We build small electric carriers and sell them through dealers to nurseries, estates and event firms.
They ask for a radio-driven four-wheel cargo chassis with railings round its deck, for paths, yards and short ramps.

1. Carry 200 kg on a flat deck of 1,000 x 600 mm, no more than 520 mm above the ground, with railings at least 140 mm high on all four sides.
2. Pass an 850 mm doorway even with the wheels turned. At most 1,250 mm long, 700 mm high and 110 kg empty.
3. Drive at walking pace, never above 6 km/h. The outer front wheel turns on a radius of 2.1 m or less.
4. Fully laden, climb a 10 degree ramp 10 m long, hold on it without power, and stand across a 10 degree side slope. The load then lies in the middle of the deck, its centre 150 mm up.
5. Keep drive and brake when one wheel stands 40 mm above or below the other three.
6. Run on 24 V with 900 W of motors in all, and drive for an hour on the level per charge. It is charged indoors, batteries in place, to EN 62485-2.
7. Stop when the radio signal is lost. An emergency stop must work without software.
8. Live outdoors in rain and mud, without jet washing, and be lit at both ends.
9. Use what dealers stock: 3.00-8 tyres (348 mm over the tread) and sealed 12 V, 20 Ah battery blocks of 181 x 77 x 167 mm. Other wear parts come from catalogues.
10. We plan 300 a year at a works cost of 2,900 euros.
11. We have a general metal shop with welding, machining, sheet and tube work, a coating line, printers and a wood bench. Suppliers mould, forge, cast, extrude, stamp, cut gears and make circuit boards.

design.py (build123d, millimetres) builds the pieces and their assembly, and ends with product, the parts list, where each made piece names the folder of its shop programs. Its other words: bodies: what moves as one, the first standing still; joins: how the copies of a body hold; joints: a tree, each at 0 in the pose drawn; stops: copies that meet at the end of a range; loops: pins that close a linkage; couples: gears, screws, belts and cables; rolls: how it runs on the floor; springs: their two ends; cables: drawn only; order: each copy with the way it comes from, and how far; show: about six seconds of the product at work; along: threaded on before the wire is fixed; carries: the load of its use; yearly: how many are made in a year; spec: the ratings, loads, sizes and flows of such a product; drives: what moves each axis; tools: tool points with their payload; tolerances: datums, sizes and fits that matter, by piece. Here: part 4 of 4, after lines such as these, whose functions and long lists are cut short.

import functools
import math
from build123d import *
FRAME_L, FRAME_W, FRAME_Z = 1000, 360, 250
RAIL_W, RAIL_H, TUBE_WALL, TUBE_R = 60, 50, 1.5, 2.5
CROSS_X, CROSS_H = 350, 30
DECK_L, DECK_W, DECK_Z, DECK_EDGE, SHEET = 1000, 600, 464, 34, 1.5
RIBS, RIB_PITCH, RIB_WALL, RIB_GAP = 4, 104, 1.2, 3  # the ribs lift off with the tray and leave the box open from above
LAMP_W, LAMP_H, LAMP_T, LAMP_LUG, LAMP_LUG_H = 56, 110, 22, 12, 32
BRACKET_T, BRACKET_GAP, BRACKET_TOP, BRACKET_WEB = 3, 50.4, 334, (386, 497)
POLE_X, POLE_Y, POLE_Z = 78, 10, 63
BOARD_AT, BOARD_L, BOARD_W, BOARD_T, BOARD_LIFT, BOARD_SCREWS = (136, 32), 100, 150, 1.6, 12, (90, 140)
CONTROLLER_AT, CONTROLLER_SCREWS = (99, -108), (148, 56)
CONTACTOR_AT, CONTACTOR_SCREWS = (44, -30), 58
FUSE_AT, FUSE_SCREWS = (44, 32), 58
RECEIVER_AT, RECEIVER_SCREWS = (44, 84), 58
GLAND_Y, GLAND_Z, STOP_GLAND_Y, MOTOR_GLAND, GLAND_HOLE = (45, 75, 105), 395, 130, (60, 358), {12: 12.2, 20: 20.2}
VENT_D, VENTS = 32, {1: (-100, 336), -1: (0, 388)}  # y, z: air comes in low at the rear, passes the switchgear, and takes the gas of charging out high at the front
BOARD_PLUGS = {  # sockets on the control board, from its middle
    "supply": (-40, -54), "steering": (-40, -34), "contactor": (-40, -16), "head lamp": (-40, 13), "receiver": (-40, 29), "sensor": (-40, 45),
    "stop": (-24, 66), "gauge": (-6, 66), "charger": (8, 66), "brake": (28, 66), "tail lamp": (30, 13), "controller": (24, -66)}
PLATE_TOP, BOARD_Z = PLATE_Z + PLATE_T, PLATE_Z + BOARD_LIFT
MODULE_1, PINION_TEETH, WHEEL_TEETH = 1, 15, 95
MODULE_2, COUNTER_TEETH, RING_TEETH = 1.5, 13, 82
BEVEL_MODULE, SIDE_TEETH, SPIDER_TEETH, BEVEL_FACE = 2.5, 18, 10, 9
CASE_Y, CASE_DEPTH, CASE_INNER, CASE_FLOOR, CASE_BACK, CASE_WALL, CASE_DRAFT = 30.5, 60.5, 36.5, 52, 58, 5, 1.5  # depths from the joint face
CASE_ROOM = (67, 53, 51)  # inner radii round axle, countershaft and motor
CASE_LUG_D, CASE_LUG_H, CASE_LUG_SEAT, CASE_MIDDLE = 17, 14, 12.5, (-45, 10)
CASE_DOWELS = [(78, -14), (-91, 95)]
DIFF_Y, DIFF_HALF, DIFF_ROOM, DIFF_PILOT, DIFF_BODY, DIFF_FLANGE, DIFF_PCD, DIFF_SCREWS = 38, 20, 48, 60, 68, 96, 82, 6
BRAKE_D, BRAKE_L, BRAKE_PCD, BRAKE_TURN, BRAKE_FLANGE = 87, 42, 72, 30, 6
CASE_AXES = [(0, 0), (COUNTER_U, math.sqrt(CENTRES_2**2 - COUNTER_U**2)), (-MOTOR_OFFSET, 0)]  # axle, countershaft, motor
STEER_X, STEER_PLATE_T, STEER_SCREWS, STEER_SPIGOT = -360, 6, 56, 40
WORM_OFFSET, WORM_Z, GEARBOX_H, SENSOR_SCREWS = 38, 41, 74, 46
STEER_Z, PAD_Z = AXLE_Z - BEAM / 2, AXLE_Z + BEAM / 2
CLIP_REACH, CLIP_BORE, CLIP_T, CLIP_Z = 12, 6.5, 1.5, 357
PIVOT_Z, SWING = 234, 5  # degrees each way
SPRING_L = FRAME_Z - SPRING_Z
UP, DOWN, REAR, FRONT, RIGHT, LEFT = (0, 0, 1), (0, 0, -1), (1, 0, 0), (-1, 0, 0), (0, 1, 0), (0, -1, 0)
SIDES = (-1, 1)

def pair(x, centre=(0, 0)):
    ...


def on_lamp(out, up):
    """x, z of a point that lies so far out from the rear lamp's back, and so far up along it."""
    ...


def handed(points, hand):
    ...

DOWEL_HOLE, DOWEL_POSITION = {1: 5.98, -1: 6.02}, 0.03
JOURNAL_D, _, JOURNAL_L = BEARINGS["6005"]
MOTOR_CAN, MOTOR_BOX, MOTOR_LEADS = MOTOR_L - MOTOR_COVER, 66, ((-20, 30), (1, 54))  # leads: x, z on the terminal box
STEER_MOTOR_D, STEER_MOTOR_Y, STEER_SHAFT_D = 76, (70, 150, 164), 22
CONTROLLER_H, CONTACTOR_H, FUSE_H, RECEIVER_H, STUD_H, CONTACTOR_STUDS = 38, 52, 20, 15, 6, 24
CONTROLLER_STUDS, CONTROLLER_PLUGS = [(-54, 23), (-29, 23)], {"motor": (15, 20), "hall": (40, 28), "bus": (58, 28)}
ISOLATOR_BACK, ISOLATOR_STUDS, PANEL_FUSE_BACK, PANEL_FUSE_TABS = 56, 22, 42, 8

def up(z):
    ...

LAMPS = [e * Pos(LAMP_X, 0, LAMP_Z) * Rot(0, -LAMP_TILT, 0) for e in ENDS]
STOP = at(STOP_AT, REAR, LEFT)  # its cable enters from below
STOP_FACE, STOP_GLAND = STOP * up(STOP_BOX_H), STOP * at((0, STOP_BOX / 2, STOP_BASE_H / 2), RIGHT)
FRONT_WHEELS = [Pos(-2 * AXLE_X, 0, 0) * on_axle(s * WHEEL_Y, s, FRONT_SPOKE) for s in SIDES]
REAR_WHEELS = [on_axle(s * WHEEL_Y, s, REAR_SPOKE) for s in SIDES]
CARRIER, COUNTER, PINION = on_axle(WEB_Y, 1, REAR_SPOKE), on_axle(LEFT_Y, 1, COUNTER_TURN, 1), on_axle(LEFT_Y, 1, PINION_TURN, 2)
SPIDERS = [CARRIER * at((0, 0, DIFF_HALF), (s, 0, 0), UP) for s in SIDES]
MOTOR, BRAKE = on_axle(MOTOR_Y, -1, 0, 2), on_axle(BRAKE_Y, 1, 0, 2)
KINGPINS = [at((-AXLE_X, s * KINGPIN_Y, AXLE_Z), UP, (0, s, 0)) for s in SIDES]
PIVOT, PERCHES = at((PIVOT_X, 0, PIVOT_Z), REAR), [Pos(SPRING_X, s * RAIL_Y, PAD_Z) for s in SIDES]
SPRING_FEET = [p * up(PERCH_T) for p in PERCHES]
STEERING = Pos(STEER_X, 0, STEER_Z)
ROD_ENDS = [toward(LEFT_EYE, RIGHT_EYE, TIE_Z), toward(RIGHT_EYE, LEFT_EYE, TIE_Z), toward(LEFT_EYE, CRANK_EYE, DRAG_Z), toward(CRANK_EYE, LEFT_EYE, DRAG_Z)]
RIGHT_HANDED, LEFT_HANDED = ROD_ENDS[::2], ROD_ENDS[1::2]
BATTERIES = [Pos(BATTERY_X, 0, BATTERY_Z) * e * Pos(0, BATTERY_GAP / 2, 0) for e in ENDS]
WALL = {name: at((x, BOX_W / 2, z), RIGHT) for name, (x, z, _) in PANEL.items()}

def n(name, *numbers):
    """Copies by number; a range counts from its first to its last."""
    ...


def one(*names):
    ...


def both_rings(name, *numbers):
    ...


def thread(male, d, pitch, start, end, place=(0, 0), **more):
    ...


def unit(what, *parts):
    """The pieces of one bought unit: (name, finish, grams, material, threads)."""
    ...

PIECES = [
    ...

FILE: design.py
    # The sealing rings of the panel devices and glands are drawn as part of their flanges
    unit("emergency stop station 68 x 68, 40 mm head, twist release, 2 NC, IP65", ("Stop box", "grey plastic", 43, "ABS"), ("Stop box lid", "yellow plastic", 40, "ABS"),
         ("Stop button", "black plastic", 14, "PA6", [thread(True, 22, 1.5, 0, -13)]), ("Stop button head", "red plastic", 14, "PA6"),
         ("Stop button nut", "grey plastic", 4, "PA6", [thread(False, 22, 1.5, 0, 6)]), ("Stop button contacts", "grey plastic", 28, "PA6")),
    *[unit(f"panel fuse holder 6.3 x 32, IP67, with sealing ring and {amps} A fuse", (name, "black plastic", 14, "PA6 V0", [thread(True, 15, 1, 0, -12)]),
           (f"{name} nut", "black plastic", 1, "PA6", [thread(False, 15, 1, 0, 4)])) for name, amps in (("Auxiliary fuse", 15), ("Charge fuse", 7.5))],
    unit("battery isolator switch 100 A with key, IP65, with sealing ring", ("Isolator", "black plastic", 90, "PA6", [thread(True, 22, 1.5, 0, 14)]), ("Isolator nut", "black plastic", 4, "PA6", [thread(False, 22, 1.5, 0, 6)]),
         ("Isolator key", "red plastic", 10, "PA6")),
    unit("round battery gauge 24 V, IP65, with sealing ring", ("Battery gauge", "black plastic", 16, "PC", [thread(True, 22, 1.5, 0, -14)]), ("Gauge nut", "black plastic", 2, "PA6", [thread(False, 22, 1.5, 0, 4)])),
    unit("16 mm panel socket, 3 female poles, 7 A, IP67, with sealing ring", ("Charge socket", "nickel", 12, "zinc", [thread(True, 16, 1, -SHEET, 10)]), ("Socket nut", "nickel", 1.4, "brass C360", [thread(False, 16, 1, 0, 2.5)])),
    unit("stub aerial 2.4 GHz with SMA bulkhead socket and sealing ring", ("Aerial socket", "brass", 4, "brass C360", [thread(True, 6.35, 0.7, -SHEET, 7)]), ("Aerial", "black plastic", 7, "PC", [thread(False, 6.35, 0.7, 0, 8)])),
    unit("hooded vent M32 x 1.5 with splash gauze, 3.1 cm2 free, IP44, with sealing ring", ("Vent", "black plastic", 12, "PA6", [thread(True, VENT_D, 1.5, 0, -8)]), ("Vent nut", "black plastic", 3, "PA6", [thread(False, VENT_D, 1.5, 0, 6)])),
    unit("nylon cable gland M12 x 1.5, IP68", ("Small gland", "black plastic", 4, "PA6", [thread(True, 12, 1.5, 0, -8)]), ("Small gland nut", "black plastic", 1, "PA6", [thread(False, 12, 1.5, 0, 5)])),
    unit("nylon cable gland M20 x 1.5, IP68", ("Large gland", "black plastic", 12, "PA6", [thread(True, 20, 1.5, 0, -8)]), ("Large gland nut", "black plastic", 2, "PA6", [thread(False, 20, 1.5, 0, 6)]))]

HAND = {1: "left", 2: "right"}
BODIES = {
    "chassis": one("Side rail"),
    "carrier": one("Ring gear", "Differential lid", "Differential cup", "Cross pin") + n("Differential screw", (1, 6)) + n("Thrust washer", 1, 2) + n("Spider washer", 1, 2) + n("Carrier bearing inner ring", 1, 2),
    "countershaft": one("Countershaft", "First wheel", "Countershaft key", "Countershaft shim", "Left counter bearing inner ring", "Right counter bearing inner ring"),
    "motor shaft": one("Pinion shaft", "Motor rotor", "Brake disc") + n("Pinion key", 1, 2) + n("Pinion bearing inner ring", 1, 2),
    "front axle": [*one("Front beam", "Pivot pedestal", "Pivot barrel", "Steering plate", "Steering gearbox", "Steering motor", "Angle sensor"), *n("Steering bolt", (1, 4)),
                   *(f"{name}-{k}" for name in ("Pivot bush", "Spring perch", "Spring spigot", "Yoke", "Kingpin", "Kingpin nut", "Thrust bearing race", "Grease nipple", "Sensor screw") for k in HAND)],
    "crank": one("Crank", "Steering output", "Crank washer", "Crank bolt", "Crank pin screw") + n("Left-hand rod end ball", 2),
    **{rod: one(rod.capitalize()) + [f"{name}-{k}" for name in ("Rod end", "Jam nut", "Left-hand rod end", "Left-hand jam nut")] for k, rod in ((1, "tie rod"), (2, "drag link"))}}
for k, hand in HAND.items():
    BODIES[f"spider {k}"] = n("Spider gear", k)
    BODIES[f"rear {hand} wheel"] = [*one(f"{hand.title()} half shaft"), *(f"{name}-{k}" for name in ("Side gear", "Axle bearing inner ring", "Rear spacer", "Rear rim")), *n("Wheel key", 2 * k - 1, 2 * k),
                                    *(f"{name}-{k + 2}" for name in ("Tyre", "Valve", "Wheel washer", "Wheel nut"))]
    BODIES[f"{hand} knuckle"] = [*(f"{name}-{k}" for name in ("Knuckle barrel", "Stub axle", "Steering arm", "Lower bush", "Upper bush", "Thrust bearing seat", "Hub spacer", "Nut spacer", "Wheel washer",
                                                              "Wheel nut", "Kingpin seal", "Arm nut")), *one(f"{hand.title()} arm screw"), *n("Hub bearing inner ring", 2 * k - 1, 2 * k)]
    BODIES[f"front {hand} wheel"] = [*(f"{name}-{k}" for name in ("Front rim", "Tyre", "Valve")), *n("Hub bearing outer ring", 2 * k - 1, 2 * k)]
BODIES["left knuckle"] += one("Link spacer") + n("Rod end ball", 1, 2)
BODIES["right knuckle"] += n("Left-hand rod end ball", 1)


def joined(how, these, those):
    """Each of these to its own one of those, which are shared out evenly."""
    count = max(len(these), len(those))
    return [[these[k * len(these) // count], those[k * len(those) // count], how] for k in range(count)]


TWO, FOUR = (1, 2), (1, 4)
SIDE_RAIL_OF_CORNER, AXLE_TUBES, GEARCASES = n("Side rail", 2, 1, 2, 1), one("Left axle tube", "Right axle tube"), one("Left gearcase", "Right gearcase")
RIVET_NUT_HOSTS = (n("Deck side tube", 1, 1, 1, 2, 2, 2) + n("Deck end tube", 1, 1, 1, 2, 2, 2) + n("Deck bearer", 1, 1, 2, 2) + SIDE_RAIL_OF_CORNER + n("Centre post", TWO) + n("Cross member", 1, 1, 2))
# Screws without a lock nut are set with medium threadlocker, which is not listed as glue
# Wheel nuts take 60 N m, tube screws and kingpin nuts 20 N m. The gearcase holds 0.9 l of gear oil, up to its level plug, and paste seals its joint face; neither is drawn
JOINS = [
    # MIG welds, in stitches on the deck ribs; box feet and battery trays are spot-welded; the corners of tray, tub and lid are welded shut, but drawn open
    *[w for k in TWO for part in ("End rail", "Cross member") for w in joined("weld", n(part, k), n("Side rail", TWO))],
    *[w for k in TWO for part in ("Deck end tube", "Deck bearer") for w in joined("weld", n(part, k), n("Deck side tube", TWO))],
    *joined("weld", n("Deck rib", (1, RIBS)), one("Deck tray")), *joined("weld", n("Spine sleeve", (1, 6)), n("Spine", TWO)),
    *joined("weld", n("Rib ledge", (1, 2 * RIBS)), n("Deck side tube", TWO)), *joined("weld", one("Stop bracket", "Tail plate"), n("Deck end tube", 2) + n("End rail", 2)), *joined("weld", n("Tube flange", TWO), AXLE_TUBES),
    *[w for a, b in (("Spine", "Cross member"), ("Spine", "End rail"), ("Centre post", "Spine"), ("Centre post", "Deck stringer"), ("Deck stringer", "Deck bearer"), ("Deck stringer", "Deck end tube"),
                     ("Side hoop", "Side strip"), ("End hoop", "End strip"), ("Stub axle", "Knuckle barrel"), ("Steering arm", "Knuckle barrel")) for w in joined("weld", n(a, TWO), n(b, TWO))],
    *joined("weld", n("Corner post", FOUR), SIDE_RAIL_OF_CORNER), *joined("weld", n("Axle hanger", TWO), n("Side rail", 2, 1)), *joined("weld", n("Corner post", FOUR), n("Deck bearer", TWO)),
    *[w for part in ("hoop", "strip") for w in joined("weld", n("Rail post", (1, 8)), n(f"Side {part}", TWO) + n(f"End {part}", TWO))],
    *joined("weld", one("Pivot member"), n("Side rail", TWO) + one("Spine", "Rear pivot lug")), *joined("weld", one("Front pivot lug", "Pivot barrel"), one("Cross member", "Pivot pedestal")),
    *joined("weld", n("Spring spigot", FOUR), n("Spring perch", TWO) + n("Side rail", 2, 1)),  # from inside the ring, so that the spring sits flat
    *joined("weld", n("Striker plate", TWO), n("Side rail", 2, 1)),
    *joined("weld", n("Spring perch", TWO) + n("Yoke", TWO) + one("Steering plate", "Pivot pedestal"), one("Front beam")), *joined("weld", n("Axle pad", TWO), AXLE_TUBES), *joined("weld", n("Box foot", FOUR) + n("Battery tray", TWO), one("Box tub")),
    *joined("glue", n("Lamp lens", FOUR), n("Lamp body", TWO)), *joined("press", one("Isolator key"), one("Isolator")),  # the key is a bayonet that turns a quarter to switch on
    *joined("crimp", n("Rivet nut", (1, 25)), RIVET_NUT_HOSTS), *joined("press", n("Tube plug", TWO), n("Spine", TWO)),
    # These are self-clinching: the sheet flows into an undercut that is not drawn
    *joined("press", n("Lid nut", FOUR) + n("Clamp nut", TWO) + n("Plate standoff", FOUR), one("Box tub")), *joined("press", n("Board standoff", (1, 6)), one("Electrics plate")),
    *joined("glue", one("Ramp plate"), one("Deck tray")), *joined("glue", one("Lid gasket"), one("Box lid")), *[w for part in ("mat", "foam") for w in joined("glue", n(f"Battery {part}", FOUR), n("Battery tray", TWO))],
    *joined("press", n("Axle seal", TWO), GEARCASES), *joined("press", one("Motor seal", "Brake seal"), GEARCASES),
    *joined("press", n("Case dowel", TWO), GEARCASES[:1]), *joined("press", one("Cross pin", "First wheel"), one("Differential cup", "Countershaft")),
    *joined("press", n("Pinion bearing inner ring", TWO) + one("Brake disc"), one("Pinion shaft")), *joined("press", one("Left counter bearing inner ring", "Right counter bearing inner ring"), one("Countershaft")),
    *joined("press", n("Carrier bearing inner ring", TWO), one("Differential lid", "Differential cup")), *joined("press", n("Axle bearing inner ring", TWO), one("Left half shaft", "Right half shaft")),
    *joined("press", n("Lower bush", TWO), n("Knuckle barrel", TWO)), *joined("press", n("Upper bush", TWO), n("Knuckle barrel", TWO)), *joined("press", n("Hub bearing outer ring", FOUR), n("Front rim", TWO)),
    *joined("press", n("Pivot bush", TWO), one("Pivot barrel")),
    *[w for part, how in (("Tyre", "press"), ("Valve", "snap")) for w in joined(how, n(part, FOUR), n("Front rim", TWO) + n("Rear rim", TWO))]]


def hinge(name, on, moves, point, axis, **more):
    return {"name": name, "type": "hinge", "on": on, "moves": moves, "at": list(point), "axis": list(axis), **more}


def spot(place):
    return tuple(place.position)


def way(place, axis=UP):
    return tuple((place * Pos(axis)).position - place.position)


STEER_RANGE = [-22.4, 27.7]  # at the crank, for 25 degrees at either inner wheel
JOINTS = [
    hinge("drive", "chassis", "carrier", spot(CARRIER), LEFT), hinge("countershaft", "chassis", "countershaft", spot(COUNTER), LEFT), hinge("drive motor", "chassis", "motor shaft", spot(PINION), LEFT),
    hinge("differential", "carrier", "rear left wheel", spot(REAR_WHEELS[0]), LEFT), hinge("right half shaft", "carrier", "rear right wheel", spot(REAR_WHEELS[1]), LEFT),
    *[hinge(f"spider {k}", "carrier", f"spider {k}", spot(SPIDERS[k - 1] * up(DIFF_HALF)), way(SPIDERS[k - 1])) for k in HAND],
    hinge("axle swing", "chassis", "front axle", spot(PIVOT), REAR, range=[-SWING, SWING]),
    hinge("steering", "front axle", "crank", spot(STEERING), UP, range=STEER_RANGE),
    hinge("left kingpin", "front axle", "left knuckle", spot(KINGPINS[0]), UP), hinge("right kingpin", "front axle", "right knuckle", spot(KINGPINS[1]), UP),
    hinge("drag link", "crank", "drag link", spot(ROD_ENDS[3]), UP), hinge("tie rod", "left knuckle", "tie rod", spot(ROD_ENDS[0]), UP),  # these and the loops are ball joints
    *[hinge(f"front {hand} wheel", f"{hand} knuckle", f"front {hand} wheel", spot(FRONT_WHEELS[k - 1]), LEFT) for k, hand in HAND.items()]]


def cable(d, finish, *corners, swinging=0):
    """Straight runs on the chassis, their corners rounded to 3.2 diameters; so many points at the end swing with the front axle."""
    points = [Vector(c) for c in corners]
    ways = [(b - a).normalized() for a, b in zip(points, points[1:])]
    through = [(points[0], ways[0])]
    for corner, before, after in zip(points[1:], ways, ways[1:]):
        reach = 3.2 * d * math.tan(math.radians(before.get_angle(after)) / 2)
        through += [(corner - before * reach, before), (corner + after * reach, after)]
    through.append((points[-1], ways[-1]))
    bodies = ["chassis"] * (len(through) - swinging) + ["front axle"] * swinging
    return {"d": d, "finish": f"{finish} rubber", "through": [[bodies[k], list(p), list(w)] for k, (p, w) in enumerate(through) if not k or (p - through[k - 1][0]).length > 0.5]}


def riser(point, z):
    """From a terminal straight up to z."""
    return [point, (*point[:2], z)]


def jump(d, finish, a, b, z):
    return cable(d, finish, *riser(a, z), *riser(b, z)[::-1])


def plug(name):
    return (BOARD_AT[0] + BOARD_PLUGS[name][0], BOARD_AT[1] + BOARD_PLUGS[name][1], BOARD_Z + BOARD_T)


def on_top(centre, height, x=0, y=0):
    return (centre[0] + x, centre[1] + y, PLATE_TOP + height)


def behind(name, depth, x=0, z=0):
    return spot(WALL[name] * Pos(x, -z, -depth))


def from_wall(start, end, depth=20):
    """From a panel device into the box, then over to a terminal and down onto it."""
    return [start, (start[0], start[1] - depth, start[2]), (*end[:2], start[2]), end]


def u_turn(start, end, y):
    """From one panel device into the box as far as y, and back to another."""
    return [start, (start[0], y, start[2]), (end[0], y, end[2]), end]


def lamp_lead(s, inside):
    y, post = GLAND_Y[0], RAIL_H / 2 + CLIP_BORE / 2 + CLIP_T
    x, z = on_lamp(0, LAMP_LUG_H + 4)
    return cable(5, "black", *inside, (s * 245, y, GLAND_Z), (s * 300, post, CLIP_Z + CLIP_REACH), (s * 392, post, CLIP_Z + CLIP_REACH), (s * 430, 10, BRACKET_TOP + 3),
                 (s * 480, 0, BRACKET_TOP + 3), (s * x, 0, z))


def over_battery(name, y):
    """From the board, over the battery clamp, to a front gland."""
    return [*riser(plug(name), 412), (20, y, 412), (-145, y, 412), (-178, y, GLAND_Z)]


POLE = {(k, s): spot(BATTERIES[k] * Pos(s * POLE_X, POLE_Y, POLE_Z)) for k in (0, 1) for s in SIDES}  # block, sign
FUSE_IN, FUSE_OUT = (on_top(FUSE_AT, FUSE_H + STUD_H, *p) for p in pair(30))
CONTACTOR_IN, CONTACTOR_OUT = (on_top(CONTACTOR_AT, CONTACTOR_H + STUD_H, *p) for p in pair(CONTACTOR_STUDS))
MINUS, PLUS = (on_top(CONTROLLER_AT, CONTROLLER_H + STUD_H, *p) for p in CONTROLLER_STUDS)
ISOLATOR_OUT, ISOLATOR_IN = (behind("isolator", ISOLATOR_BACK, x) for x, _ in pair(ISOLATOR_STUDS))
(AUXILIARY_IN, AUXILIARY_OUT), (CHARGE_IN, CHARGE_OUT) = ([behind(name, PANEL_FUSE_BACK, x) for x, _ in pair(PANEL_FUSE_TABS)] for name in ("auxiliary fuse", "charge fuse"))
STOP_ENTRY = spot(STOP_GLAND * up(-13))
PHASES = on_top(CONTROLLER_AT, MOTOR_GLAND[1] - PLATE_TOP, CONTROLLER_PLUGS["motor"][0], CONTROLLER_PLUGS["motor"][1] + 12)
MOTOR_POWER, MOTOR_HALL = (spot(MOTOR * Pos(x, MOTOR_BOX, z)) for x, z in MOTOR_LEADS)
BRAKE_LEAD, COIL = spot(BRAKE * Pos(0, -BRAKE_D / 2, 24)), on_top(CONTACTOR_AT, CONTACTOR_H, 12, 16)
CLIP_LEVEL, SENSOR_Z = FRAME_Z + CROSS_H + CLIP_BORE / 2 + CLIP_T, STEER_Z + GEARBOX_H + 11

# Supply rails, all:
#   24 V traction, 70 A peak: two 12 V blocks in series, 80 A fuse, isolator, contactor, drive controller; 10 mm2 silicone leads.
#     The resistor across the contactor charges the controller's capacitors, and passes 0.5 A at most. The board reads their voltage by CAN:
#     it closes the contactor within 3 V of the battery (under 90 A of inrush), and refuses to start if no drop shows a welded contact.
#   24 V auxiliary, 12 A peak: the isolator's switched stud, a sleeved 4 mm2 tail, the 15 A panel fuse, then 2.5 mm2 leads to the control board.
#   24 V charging, 5 A: the isolator's battery stud, a like tail, the 7.5 A panel fuse, then 1.5 mm2 leads to the charge socket. Its third pole goes to the inhibit input.
#   5 V logic, 1 A: the converter on the control board, for controller, CAN, receiver and angle sensor.
# Loads and inputs:
#   drive motor, 40 A rated, 120 A a phase for 10 s: drive controller, by 3 x 4 mm2 silicone cable through the large gland; its Hall sensors by a 5-core cable to the same controller.
#   steering motor, 5 A, 10 A peak: the bridge on the control board, whose shunt is read by an amplifier; angle sensor: its analogue input; both by the front glands.
#   brake 0.83 A and contactor coil 0.25 A: low-side switches on the board, each fed through one closed contact of the stop button.
#   stop button: it opens the contactor, drops the brake and blocks the steering bridge, all without the software; by a 4-core cable through a rear gland.
#   brake release switch: two further cores of the brake cable.
#   lamps, 0.25 A each: one low-side switch; gauge: auxiliary rail; receiver: serial input, its aerial by coax; drive controller: CAN, with a TVS pair at its plug.
# Leads end in ring lugs on the studs and in keyed plugs elsewhere, sealed ones outside the box; lugs and plugs are not drawn
CABLES = [
    jump(5.5, "red", POLE[0, 1], POLE[1, -1], 392), jump(6, "red", POLE[1, 1], FUSE_IN, 392), jump(6, "black", POLE[0, -1], MINUS, 394),
    cable(6, "red", *from_wall(ISOLATOR_IN, FUSE_OUT, 30)),
    cable(6, "red", ISOLATOR_OUT, (ISOLATOR_OUT[0], 80, ISOLATOR_OUT[2]), (ISOLATOR_OUT[0], 48, 402), *riser(CONTACTOR_IN, 402)[::-1]), jump(6, "red", CONTACTOR_OUT, PLUS, 394),
    cable(4, "red", *u_turn(ISOLATOR_OUT, AUXILIARY_IN, 102)), cable(3, "red", *from_wall(AUXILIARY_OUT, plug("supply"))), jump(3, "black", MINUS, plug("supply"), 382), jump(3, "grey", COIL, plug("contactor"), 380),
    jump(4, "grey", on_top(CONTROLLER_AT, CONTROLLER_H + STUD_H, *CONTROLLER_PLUGS["bus"]), plug("controller"), 376),
    jump(3, "grey", on_top(RECEIVER_AT, RECEIVER_H, 14), plug("receiver"), 350), cable(2, "black", *from_wall(behind("aerial", 10), on_top(RECEIVER_AT, RECEIVER_H, -14), 22)),
    cable(5, "black", *riser(plug("stop"), GLAND_Z), (172, STOP_GLAND_Y, GLAND_Z), (236, STOP_GLAND_Y, GLAND_Z), (256, 120, 358), (300, GLAND_Y[2], CLIP_LEVEL), (400, GLAND_Y[2], CLIP_LEVEL),
          (STOP_ENTRY[0], STOP_ENTRY[1], 370), STOP_ENTRY),
    cable(3, "grey", *from_wall(behind("gauge", 30), plug("gauge"), 12)),
    cable(2, "grey", *from_wall(behind("socket", 9, 3), plug("charger"))),
    cable(4, "red", *u_turn(ISOLATOR_IN, CHARGE_IN, 110)), cable(2.5, "red", *u_turn(CHARGE_OUT, behind("socket", 9, -3), 126)),
    cable(2.5, "black", behind("socket", 9, 0, 4), behind("socket", 30, 0, 4), (120, 114, 350), (80, 104, 350), (80, 20, 386), *riser(MINUS, 386)[::-1]),
    cable(11, "black", PHASES, (PHASES[0], -50, MOTOR_GLAND[1]), (135, *MOTOR_GLAND), (266, *MOTOR_GLAND), (262, 48, 287), *riser(MOTOR_POWER, 287)[::-1]),
    cable(5, "black", *riser(on_top(CONTROLLER_AT, CONTROLLER_H + STUD_H, *CONTROLLER_PLUGS["hall"]), GLAND_Z), (140, GLAND_Y[1], GLAND_Z), (245, GLAND_Y[1], GLAND_Z), (245, 80, 335), (218, 50, 314),
          (218, MOTOR_HALL[1], 314), *riser(MOTOR_HALL, 268)[::-1]),
    cable(5, "black", *riser(plug("brake"), GLAND_Z), (186, GLAND_Y[2], GLAND_Z), (245, GLAND_Y[2], GLAND_Z), (245, 110, 285), *riser(BRAKE_LEAD, 258)[::-1]),
    lamp_lead(1, riser(plug("tail lamp"), GLAND_Z)), lamp_lead(-1, over_battery("head lamp", GLAND_Y[0])),
    cable(6, "black", *over_battery("steering", GLAND_Y[2]), (-250, GLAND_Y[2], GLAND_Z), (-300, GLAND_Y[2], CLIP_LEVEL), *riser((STEER_X - WORM_OFFSET, GLAND_Y[2], STEER_Z + WORM_Z + STEER_MOTOR_D / 2 + 5), CLIP_LEVEL)[::-1], swinging=1),
    cable(5, "black", *over_battery("sensor", GLAND_Y[1]), (-250, GLAND_Y[1], GLAND_Z), (-300, GLAND_Y[1], CLIP_LEVEL), (-400, GLAND_Y[1], CLIP_LEVEL), (-400, GLAND_Y[1], SENSOR_Z + 4), (STEER_X, 50, SENSOR_Z), (STEER_X, 18, SENSOR_Z), swinging=4)]


def put(names, source=None, travel=60, **more):
    return {"put": names, **({"from": list(source), "travel": travel} if source else {}), **more}


def steered(names, *moves):
    """Put in by several straight moves, (way, length) from the place outward."""
    return {"put": names, "path": [[length * k for k in source] for source, length in moves]}


def group(name, *steps):
    return {"group": name, "steps": list(steps)}


def wheel_steps(k, hand):
    out, back = (LEFT, RIGHT) if k == 1 else (RIGHT, LEFT)
    tyre = lambda j: [put(n("Valve", j), way((FRONT_WHEELS + REAR_WHEELS)[j - 1], FRONT), 35), put(n("Tyre", j), out, 90)]
    return [group(f"front {hand} wheel", put(n("Front rim", k)), put(both_rings("Hub bearing", 2 * k - 1), back, 20), put(n("Hub spacer", k), out), put(both_rings("Hub bearing", 2 * k), out, 45), *tyre(k)),
            put([f"@front {hand} wheel"], out, 100), *[put(n(name, k), out, 40) for name in ("Nut spacer", "Wheel washer", "Wheel nut")],
            put(n("Rear spacer", k), out, 90), put(n("Wheel key", 2 * k - 1), way(REAR_WHEELS[k - 1], FRONT), 15), put(n("Wheel key", 2 * k), way(REAR_WHEELS[k - 1], REAR), 15),
            group(f"rear {hand} wheel", put(n("Rear rim", k)), *tyre(k + 2)), put([f"@rear {hand} wheel"], out, 100), *[put(n(name, k + 2), out, 40) for name in ("Wheel washer", "Wheel nut")]]


def half_axle_steps(k, hand):
    out, name = LEFT if k == 1 else RIGHT, hand.title()
    return [put(n("Axle seal", k), out, 40), group(f"{hand} tube", put(one(f"{name} axle tube")), put(n("Tube flange", k), RIGHT if k == 1 else LEFT, 30), put(n("Axle pad", k), UP, 20)),
            put([f"@{hand} tube"], out, 60), put(n("Tube screw", (4 * k - 3, 4 * k)), out, 25),
            group(f"{hand} shaft", put(one(f"{name} half shaft")), put(both_rings("Axle bearing", k), out, 100)), put([f"@{hand} shaft"], out, 300), put(n("Axle circlip", k), out, 90)]


def knuckle_steps(k, hand):
    out = LEFT if k == 1 else RIGHT
    return [group(f"{hand} knuckle", put(n("Knuckle barrel", k)), put(n("Steering arm", k), DOWN, 25), put(n("Stub axle", k), out, 15), put(n("Lower bush", k), DOWN, 25), put(n("Upper bush", k), UP, 25),
                  put(n("Thrust bearing seat", k) + n("Thrust bearing race", k), UP, 15), put(n("Kingpin seal", k), UP, 15)),
            put([f"@{hand} knuckle"], out, 90), put(n("Kingpin", k), UP, 115), put(n("Kingpin nut", k), DOWN, 25), put(n("Grease nipple", k), UP, 15)]


def link_steps(name, k):
    ends = [("Rod end", "Jam nut", RIGHT_HANDED[k - 1]), ("Left-hand rod end", "Left-hand jam nut", LEFT_HANDED[k - 1])]
    return [*[group(f"{end} {k}", put(n(end, k) + n(f"{end} ball", k)), put(n(nut, k), way(place, REAR), 30)) for end, nut, place in ends],
            group(name, put(one(name.capitalize())), *[put([f"@{end} {k}"], way(place, FRONT), 25) for end, _, place in ends])]


def spider_steps(k):
    """With its washer, down the cup's mouth and then aslant into the spherical seat."""
    aslant = Vector(way(SPIDERS[k - 1], DOWN)) * 3.5 + Vector(LEFT) * 6
    return [group(f"spider {k}", put(n("Spider gear", k)), put(n("Spider washer", k), way(SPIDERS[k - 1]), 10)), steered([f"@spider {k}"], (aslant, 1), (LEFT, 50))]


def rail_steps(name, k, post):
    return [group(f"{name} rail {k}", put(n(f"{name} strip", k)), put(n("Rail post", post, post + 1), UP, 20), put(n(f"{name} hoop", k), UP, 20)), put([f"@{name} rail {k}"], UP, 30)]


def spine_steps(k):
    return [group(f"spine {k}", put(n("Spine", k)), put(n("Spine sleeve", (3 * k - 2, 3 * k)), LEFT)), put([f"@spine {k}"], UP)]


def lamp_steps(k):
    out = FRONT if k == 1 else REAR
    return [group(f"lamp {k}", put(n("Lamp bracket", k)), put(n("Lamp body", k) + n("Lamp lens", 2 * k - 1, 2 * k), way(LAMPS[k - 1], REAR), 30),
                  put(n("Lamp screw", 4 * k - 3, 4 * k - 2), way(LAMPS[k - 1], LEFT), 20), put(n("Lamp screw", 4 * k - 1, 4 * k), way(LAMPS[k - 1], RIGHT), 20)),
            steered([f"@lamp {k}"], (UP, 22), (out, 280)), steered(n("Spine bolt", (3 * k - 2, 3 * k)), (LEFT, 75), (UP, 30), (out, 280)), put(n("Spine nut", (3 * k - 2, 3 * k)), RIGHT, 20)]


def out_of_mesh(axis):
    """Straight away from the countershaft."""
    (u, v), (p, q) = CASE_AXES[axis], CASE_AXES[1]
    return Vector(u - p, 0, v - q).normalized()


PIN_WAY, KEY_WAY = way(SPIDERS[1]), way(PINION, REAR)
ORDER = [
    put(n("Side rail", TWO)), put(n("End rail", TWO), UP), put(n("Cross member", TWO) + one("Pivot member"), UP), put(one("Front pivot lug", "Rear pivot lug") + n("Axle hanger", TWO) + n("Spring spigot", 3, 4) + n("Striker plate", TWO), DOWN),
    put(one("Tail plate"), UP), *spine_steps(1), *spine_steps(2), put(n("Corner post", FOUR), UP), put(n("Centre post", TWO), UP),
    group("deck frame", put(n("Deck side tube", TWO)), put(n("Deck bearer", TWO) + n("Deck end tube", TWO), UP, 40), put(n("Deck stringer", TWO), UP, 40),
          put(n("Rib ledge", (1, 2 * RIBS)), DOWN, 20), put(one("Stop bracket"), REAR, 60)), put(["@deck frame"], UP),
    put(n("Rivet nut", (1, 20), (23, 25)), UP, 20), put(n("Rivet nut", 21, 22), RIGHT, 20),
    put(n("Tube plug", 1), REAR, 25), put(n("Tube plug", 2), FRONT, 25), *lamp_steps(1), *lamp_steps(2),

    group("differential", put(one("Differential cup")), put(n("Thrust washer", 2), LEFT), put(n("Side gear", 2), LEFT), *spider_steps(1), *spider_steps(2), put(one("Cross pin"), PIN_WAY, 75),
          put(n("Side gear", 1), LEFT), put(n("Thrust washer", 1), LEFT), put(one("Ring gear"), LEFT), put(one("Differential lid"), LEFT), put(n("Differential screw", (1, 6)), RIGHT),
          put(both_rings("Carrier bearing", 1), LEFT, 20), put(both_rings("Carrier bearing", 2), RIGHT, 20)),
    group("countershaft", put(one("Countershaft")), put(one("Countershaft key"), way(COUNTER, REAR), 15), put(one("First wheel"), LEFT), put(one("Countershaft shim"), LEFT),
          put(both_rings("Left counter bearing"), LEFT, 20), put(both_rings("Right counter bearing"), RIGHT, 20)),
    group("pinion", put(one("Pinion shaft")), put(both_rings("Pinion bearing", 1), LEFT), put(both_rings("Pinion bearing", 2), RIGHT)),
    group("gear train", put(["@countershaft"]), put(["@pinion"], out_of_mesh(2), 40), put(["@differential"], out_of_mesh(0), 60)),
    group("motor", put(one("Motor flange", "Motor stator", "Motor cover", "Motor rotor")), put(one("Motor O-ring"), RIGHT, 15)),
    group("rear axle", put(one("Left gearcase")), put(n("Case dowel", TWO), RIGHT), put(["@gear train"], RIGHT, 150), put(one("Right gearcase"), RIGHT, 110), put(n("Case screw", (1, 6)), RIGHT, 80),
          put(one("Motor seal"), LEFT, 45), put(one("Brake seal"), RIGHT, 45), put(n("Pinion key", TWO), KEY_WAY, 15), put(["@motor"], LEFT, 40), put(n("Motor screw", (1, 3)), LEFT, 100),
          put(one("Brake body", "Brake disc", "Brake lever", "Brake cover", "Brake cap"), RIGHT), put(n("Brake screw", (1, 3)), RIGHT),
          *half_axle_steps(1, "left"), *half_axle_steps(2, "right"), put(n("Plug ring", TWO) + one("Breather"), RIGHT, 30), put(n("Oil plug", TWO), RIGHT, 30)),
    put(["@rear axle"], DOWN, 120), put(n("Axle bolt", (1, 8)), DOWN, 30), *[steered(n("Axle nut", (first, first + 3)), (UP, 18), (out, 60)) for first, out in ((1, LEFT), (5, RIGHT))],

    *link_steps("tie rod", 1), *link_steps("drag link", 2),
    group("front axle", put(one("Front beam")), put(n("Spring perch", TWO) + one("Pivot pedestal"), UP, 20), put(n("Spring spigot", TWO) + one("Pivot barrel"), UP, 20),
          put(one("Steering plate"), DOWN, 20), put(n("Yoke", 1), LEFT, 20), put(n("Yoke", 2), RIGHT, 20), put(n("Pivot bush", 1), FRONT, 25), put(n("Pivot bush", 2), REAR, 25),
          *knuckle_steps(1, "left"), *knuckle_steps(2, "right"), put(one("Steering gearbox", "Steering motor", "Steering output"), UP, 90), put(n("Steering bolt", FOUR), DOWN, 25),
          put(one("Angle sensor"), UP, 20), put(n("Sensor screw", TWO), UP, 20), *[put(one(name), DOWN, 30) for name in ("Crank", "Crank washer", "Crank bolt")],
          put(["@tie rod"], UP, 40), put(one("Left arm screw", "Right arm screw"), UP, 75), put(one("Link spacer"), DOWN), put(["@drag link"], DOWN, 40), put(one("Crank pin screw") + n("Arm nut", TWO), DOWN, 30),
          put(n("Axle spring", TWO), UP, 20)),
    put(["@front axle"], DOWN, 120), put(one("Pivot pin"), REAR, 100), put(one("Pin keeper"), UP, 15), put(n("Keeper screw", TWO), REAR, 20),  # a clamp draws the beam up against its springs until the pin is in
    *wheel_steps(1, "left"), *wheel_steps(2, "right"),

    group("electrics", put(one("Electrics plate")), put(n("Board standoff", (1, 6)), DOWN, 20), put(one("Control board", "Drive controller", "Contactor", "Precharge resistor", "Main fuse", "Receiver"), UP), put(n("Board screw", (1, 6)) + n("Device screw", (1, 10)), UP)),
    group("lid", put(one("Box lid")), put(one("Lid gasket"), DOWN, 25)),
    group("box", put(one("Box tub")), put(n("Box foot", TWO), FRONT, 20), put(n("Box foot", 3, 4), REAR, 20), put(n("Battery tray", TWO), UP, 130), put(n("Lid nut", TWO), REAR, 10), put(n("Lid nut", 3, 4), FRONT, 10),
          put(n("Clamp nut", TWO) + n("Plate standoff", FOUR), DOWN, 15), put(n("Battery mat", FOUR) + n("Battery foam", FOUR), UP, 130), put(["@electrics"], UP, 130), put(n("Plate screw", FOUR), UP, 130),
          put(n("Small gland", (1, 3)) + n("Vent", 1), FRONT, 15), put(n("Small gland", (4, 7)) + one("Large gland") + n("Vent", 2), REAR, 15),
          put(n("Small gland nut", (1, 3)) + n("Vent nut", 1), REAR, 12), put(n("Small gland nut", (4, 7)) + one("Large gland nut") + n("Vent nut", 2), FRONT, 12),
          steered(one("Isolator", "Charge socket", "Aerial socket"), (LEFT, 20), (UP, 100)), put(one("Isolator nut", "Socket nut", "Aerial"), RIGHT, 20), put(one("Isolator key"), RIGHT, 20),
          put(one("Auxiliary fuse", "Charge fuse", "Battery gauge"), RIGHT, 50), put(one("Auxiliary fuse nut", "Charge fuse nut", "Gauge nut"), LEFT, 45)),
    put(["@box"], UP, 180), put(n("Cable clip", TWO), RIGHT, 15), put(n("Cable clip", (3, 5)), UP, 15), put(n("Flange screw", (17, 20), (23, 25)), UP, 25), put(n("Flange screw", 21, 22), RIGHT, 25),
    group("stop box", put(one("Stop box")), put(n("Small gland", 8), DOWN, 15), put(n("Small gland nut", 8), UP, 12)), put(["@stop box"], way(STOP), 90), put(n("Stop box screw", TWO), way(STOP), 40),
    put(one("Stop box lid", "Stop button", "Stop button head", "Stop button nut", "Stop button contacts"), way(STOP), 60),

    # The small fuses are changed from outside. For the blocks these steps are undone: rails and tray, then the lid; they then lift out by their straps
    *[step for k in TWO for step in (group(f"battery {k}", put(n("Battery", k)), put(n("Battery strap", k), way(BATTERIES[k - 1], RIGHT), 110)), put([f"@battery {k}"], UP, 180))],
    put(one("Battery clamp"), UP, 100), put(n("Clamp screw", TWO), UP, 180), put(["@lid"], UP), put(n("Lid screw", TWO), FRONT, 15), put(n("Lid screw", 3, 4), REAR, 15),
    group("tray", put(one("Deck tray")), put(n("Deck rib", (1, RIBS)), DOWN, 40), put(one("Ramp plate"), REAR, 20)), put(["@tray"], UP), *[step for k in TWO for step in rail_steps("Side", k, 2 * k - 1) + rail_steps("End", k, 2 * k + 3)],
    *[steered(n("Flange screw", (3 * k + 1, 3 * k + 3)), (UP, 25), (out, 80)) for k, out in enumerate((LEFT, RIGHT, FRONT, REAR))], put(n("Flange screw", (13, 16)), UP, 25)]

RATIO_1, RATIO_2, RATIO_BEVEL = WHEEL_TEETH / PINION_TEETH, RING_TEETH / COUNTER_TEETH, SIDE_TEETH / SPIDER_TEETH
PAYLOAD = 200
# Each half's dowel holes are reamed in the set-up that bores its bearing seats, and their places are measured from the joint face and the carrier's seat
TOLERANCES = {f"{name} gearcase": {"datums": [[CASE_ROOM[0] + CASE_WALL / 2, 0, 0], [0, 0, CASE_INNER + JOURNAL_L / 2], [*handed(CASE_DOWELS, hand)[1], CASE_LUG_H / 2]],
                                   "features": [{"at": [*p, CASE_LUG_H / 2], "d": DOWEL_HOLE[hand], "size": "H7", "position": DOWEL_POSITION} for p in handed(CASE_DOWELS, hand)]}
              for name, hand in (("Left", 1), ("Right", -1))}
product = {
    "name": "Four-wheel cargo chassis with railings",
    "yearly": 300,
    "pieces": {name: entry for entries in PIECES for name, entry in entries.items()},
    "bodies": BODIES,
    "joins": JOINS,
    "joints": JOINTS,
    "stops": [{"joint": "axle swing", "at": s * SWING, "between": n("Spring perch", k) + n("Striker plate", k)} for k, s in zip(TWO, SIDES)],
    "springs": [{"copy": f"Axle spring-{k}", "from": ["front axle", list(spot(foot))], "to": ["chassis", list(spot(foot * up(SPRING_L)))]} for k, foot in zip(TWO, SPRING_FEET)],
    "loops": [{"between": ["drag link", "left knuckle"], "at": list(spot(ROD_ENDS[2])), "axis": list(UP)}, {"between": ["tie rod", "right knuckle"], "at": list(spot(ROD_ENDS[1])), "axis": list(UP)}],
    "couples": [
        {"follows": "countershaft", "drive": "drive", "ratio": -RATIO_2, "between": one("Countershaft", "Ring gear")},
        {"follows": "drive motor", "drive": "countershaft", "ratio": -RATIO_1, "between": one("Pinion shaft", "First wheel")},
        *[{"follows": f"spider {k}", "drive": "differential", "ratio": -RATIO_BEVEL, "between": n("Spider gear", k) + n("Side gear", 1)} for k in HAND],
        {"follows": "right half shaft", "drive": "spider 1", "ratio": 1 / RATIO_BEVEL, "between": n("Side gear", 2) + n("Spider gear", 1)}],
    "rolls": {"along": list(FRONT), "wheels": [["front left wheel", "Tyre-1"], ["front right wheel", "Tyre-2"], ["drive", "Tyre-3"], ["drive", "Tyre-4"]], "driven_by": "drive"},
    "drives": [  # 2.1 N m x 40 x 0.9 at the axle, three times that for a short time; 90 rpm is 5.9 km/h. The controller ramps at 1 m/s2, and keeps the peak for kerbs and slopes
        {"joint": "drive", "by": one("Motor stator", "Motor rotor"), "rated": 76, "peak": 230, "speed": 540, "brake": True},
        {"joint": "steering", "by": one("Steering gearbox", "Steering output"), "rated": 40, "peak": 80, "speed": 40}],
    "tools": [{"on": "Deck tray-1", "at": [0, 0, DECK_Z], "payload_kg": PAYLOAD}],
    "carries": [{"on": ["Deck tray-1"], "newtons": PAYLOAD * 9.81}],
    "tolerances": TOLERANCES,
    "cables": CABLES,
    "order": ORDER,
    "show": [{"light": True, "seconds": 0.4}, {"move": {"drive": 240}, "seconds": 1.4}, {"move": {"steering": 27, "differential": -25, "drive": 360}, "seconds": 1.2},
             {"move": {"steering": -22, "differential": 10, "drive": 540}, "seconds": 1.6}, {"move": {"steering": 0, "differential": 0, "drive": 0}, "seconds": 1.8}],
    "spec": {"grams": 85000, "volts": 24, "watts": 900, "size": [1145, 669, 644]},
}
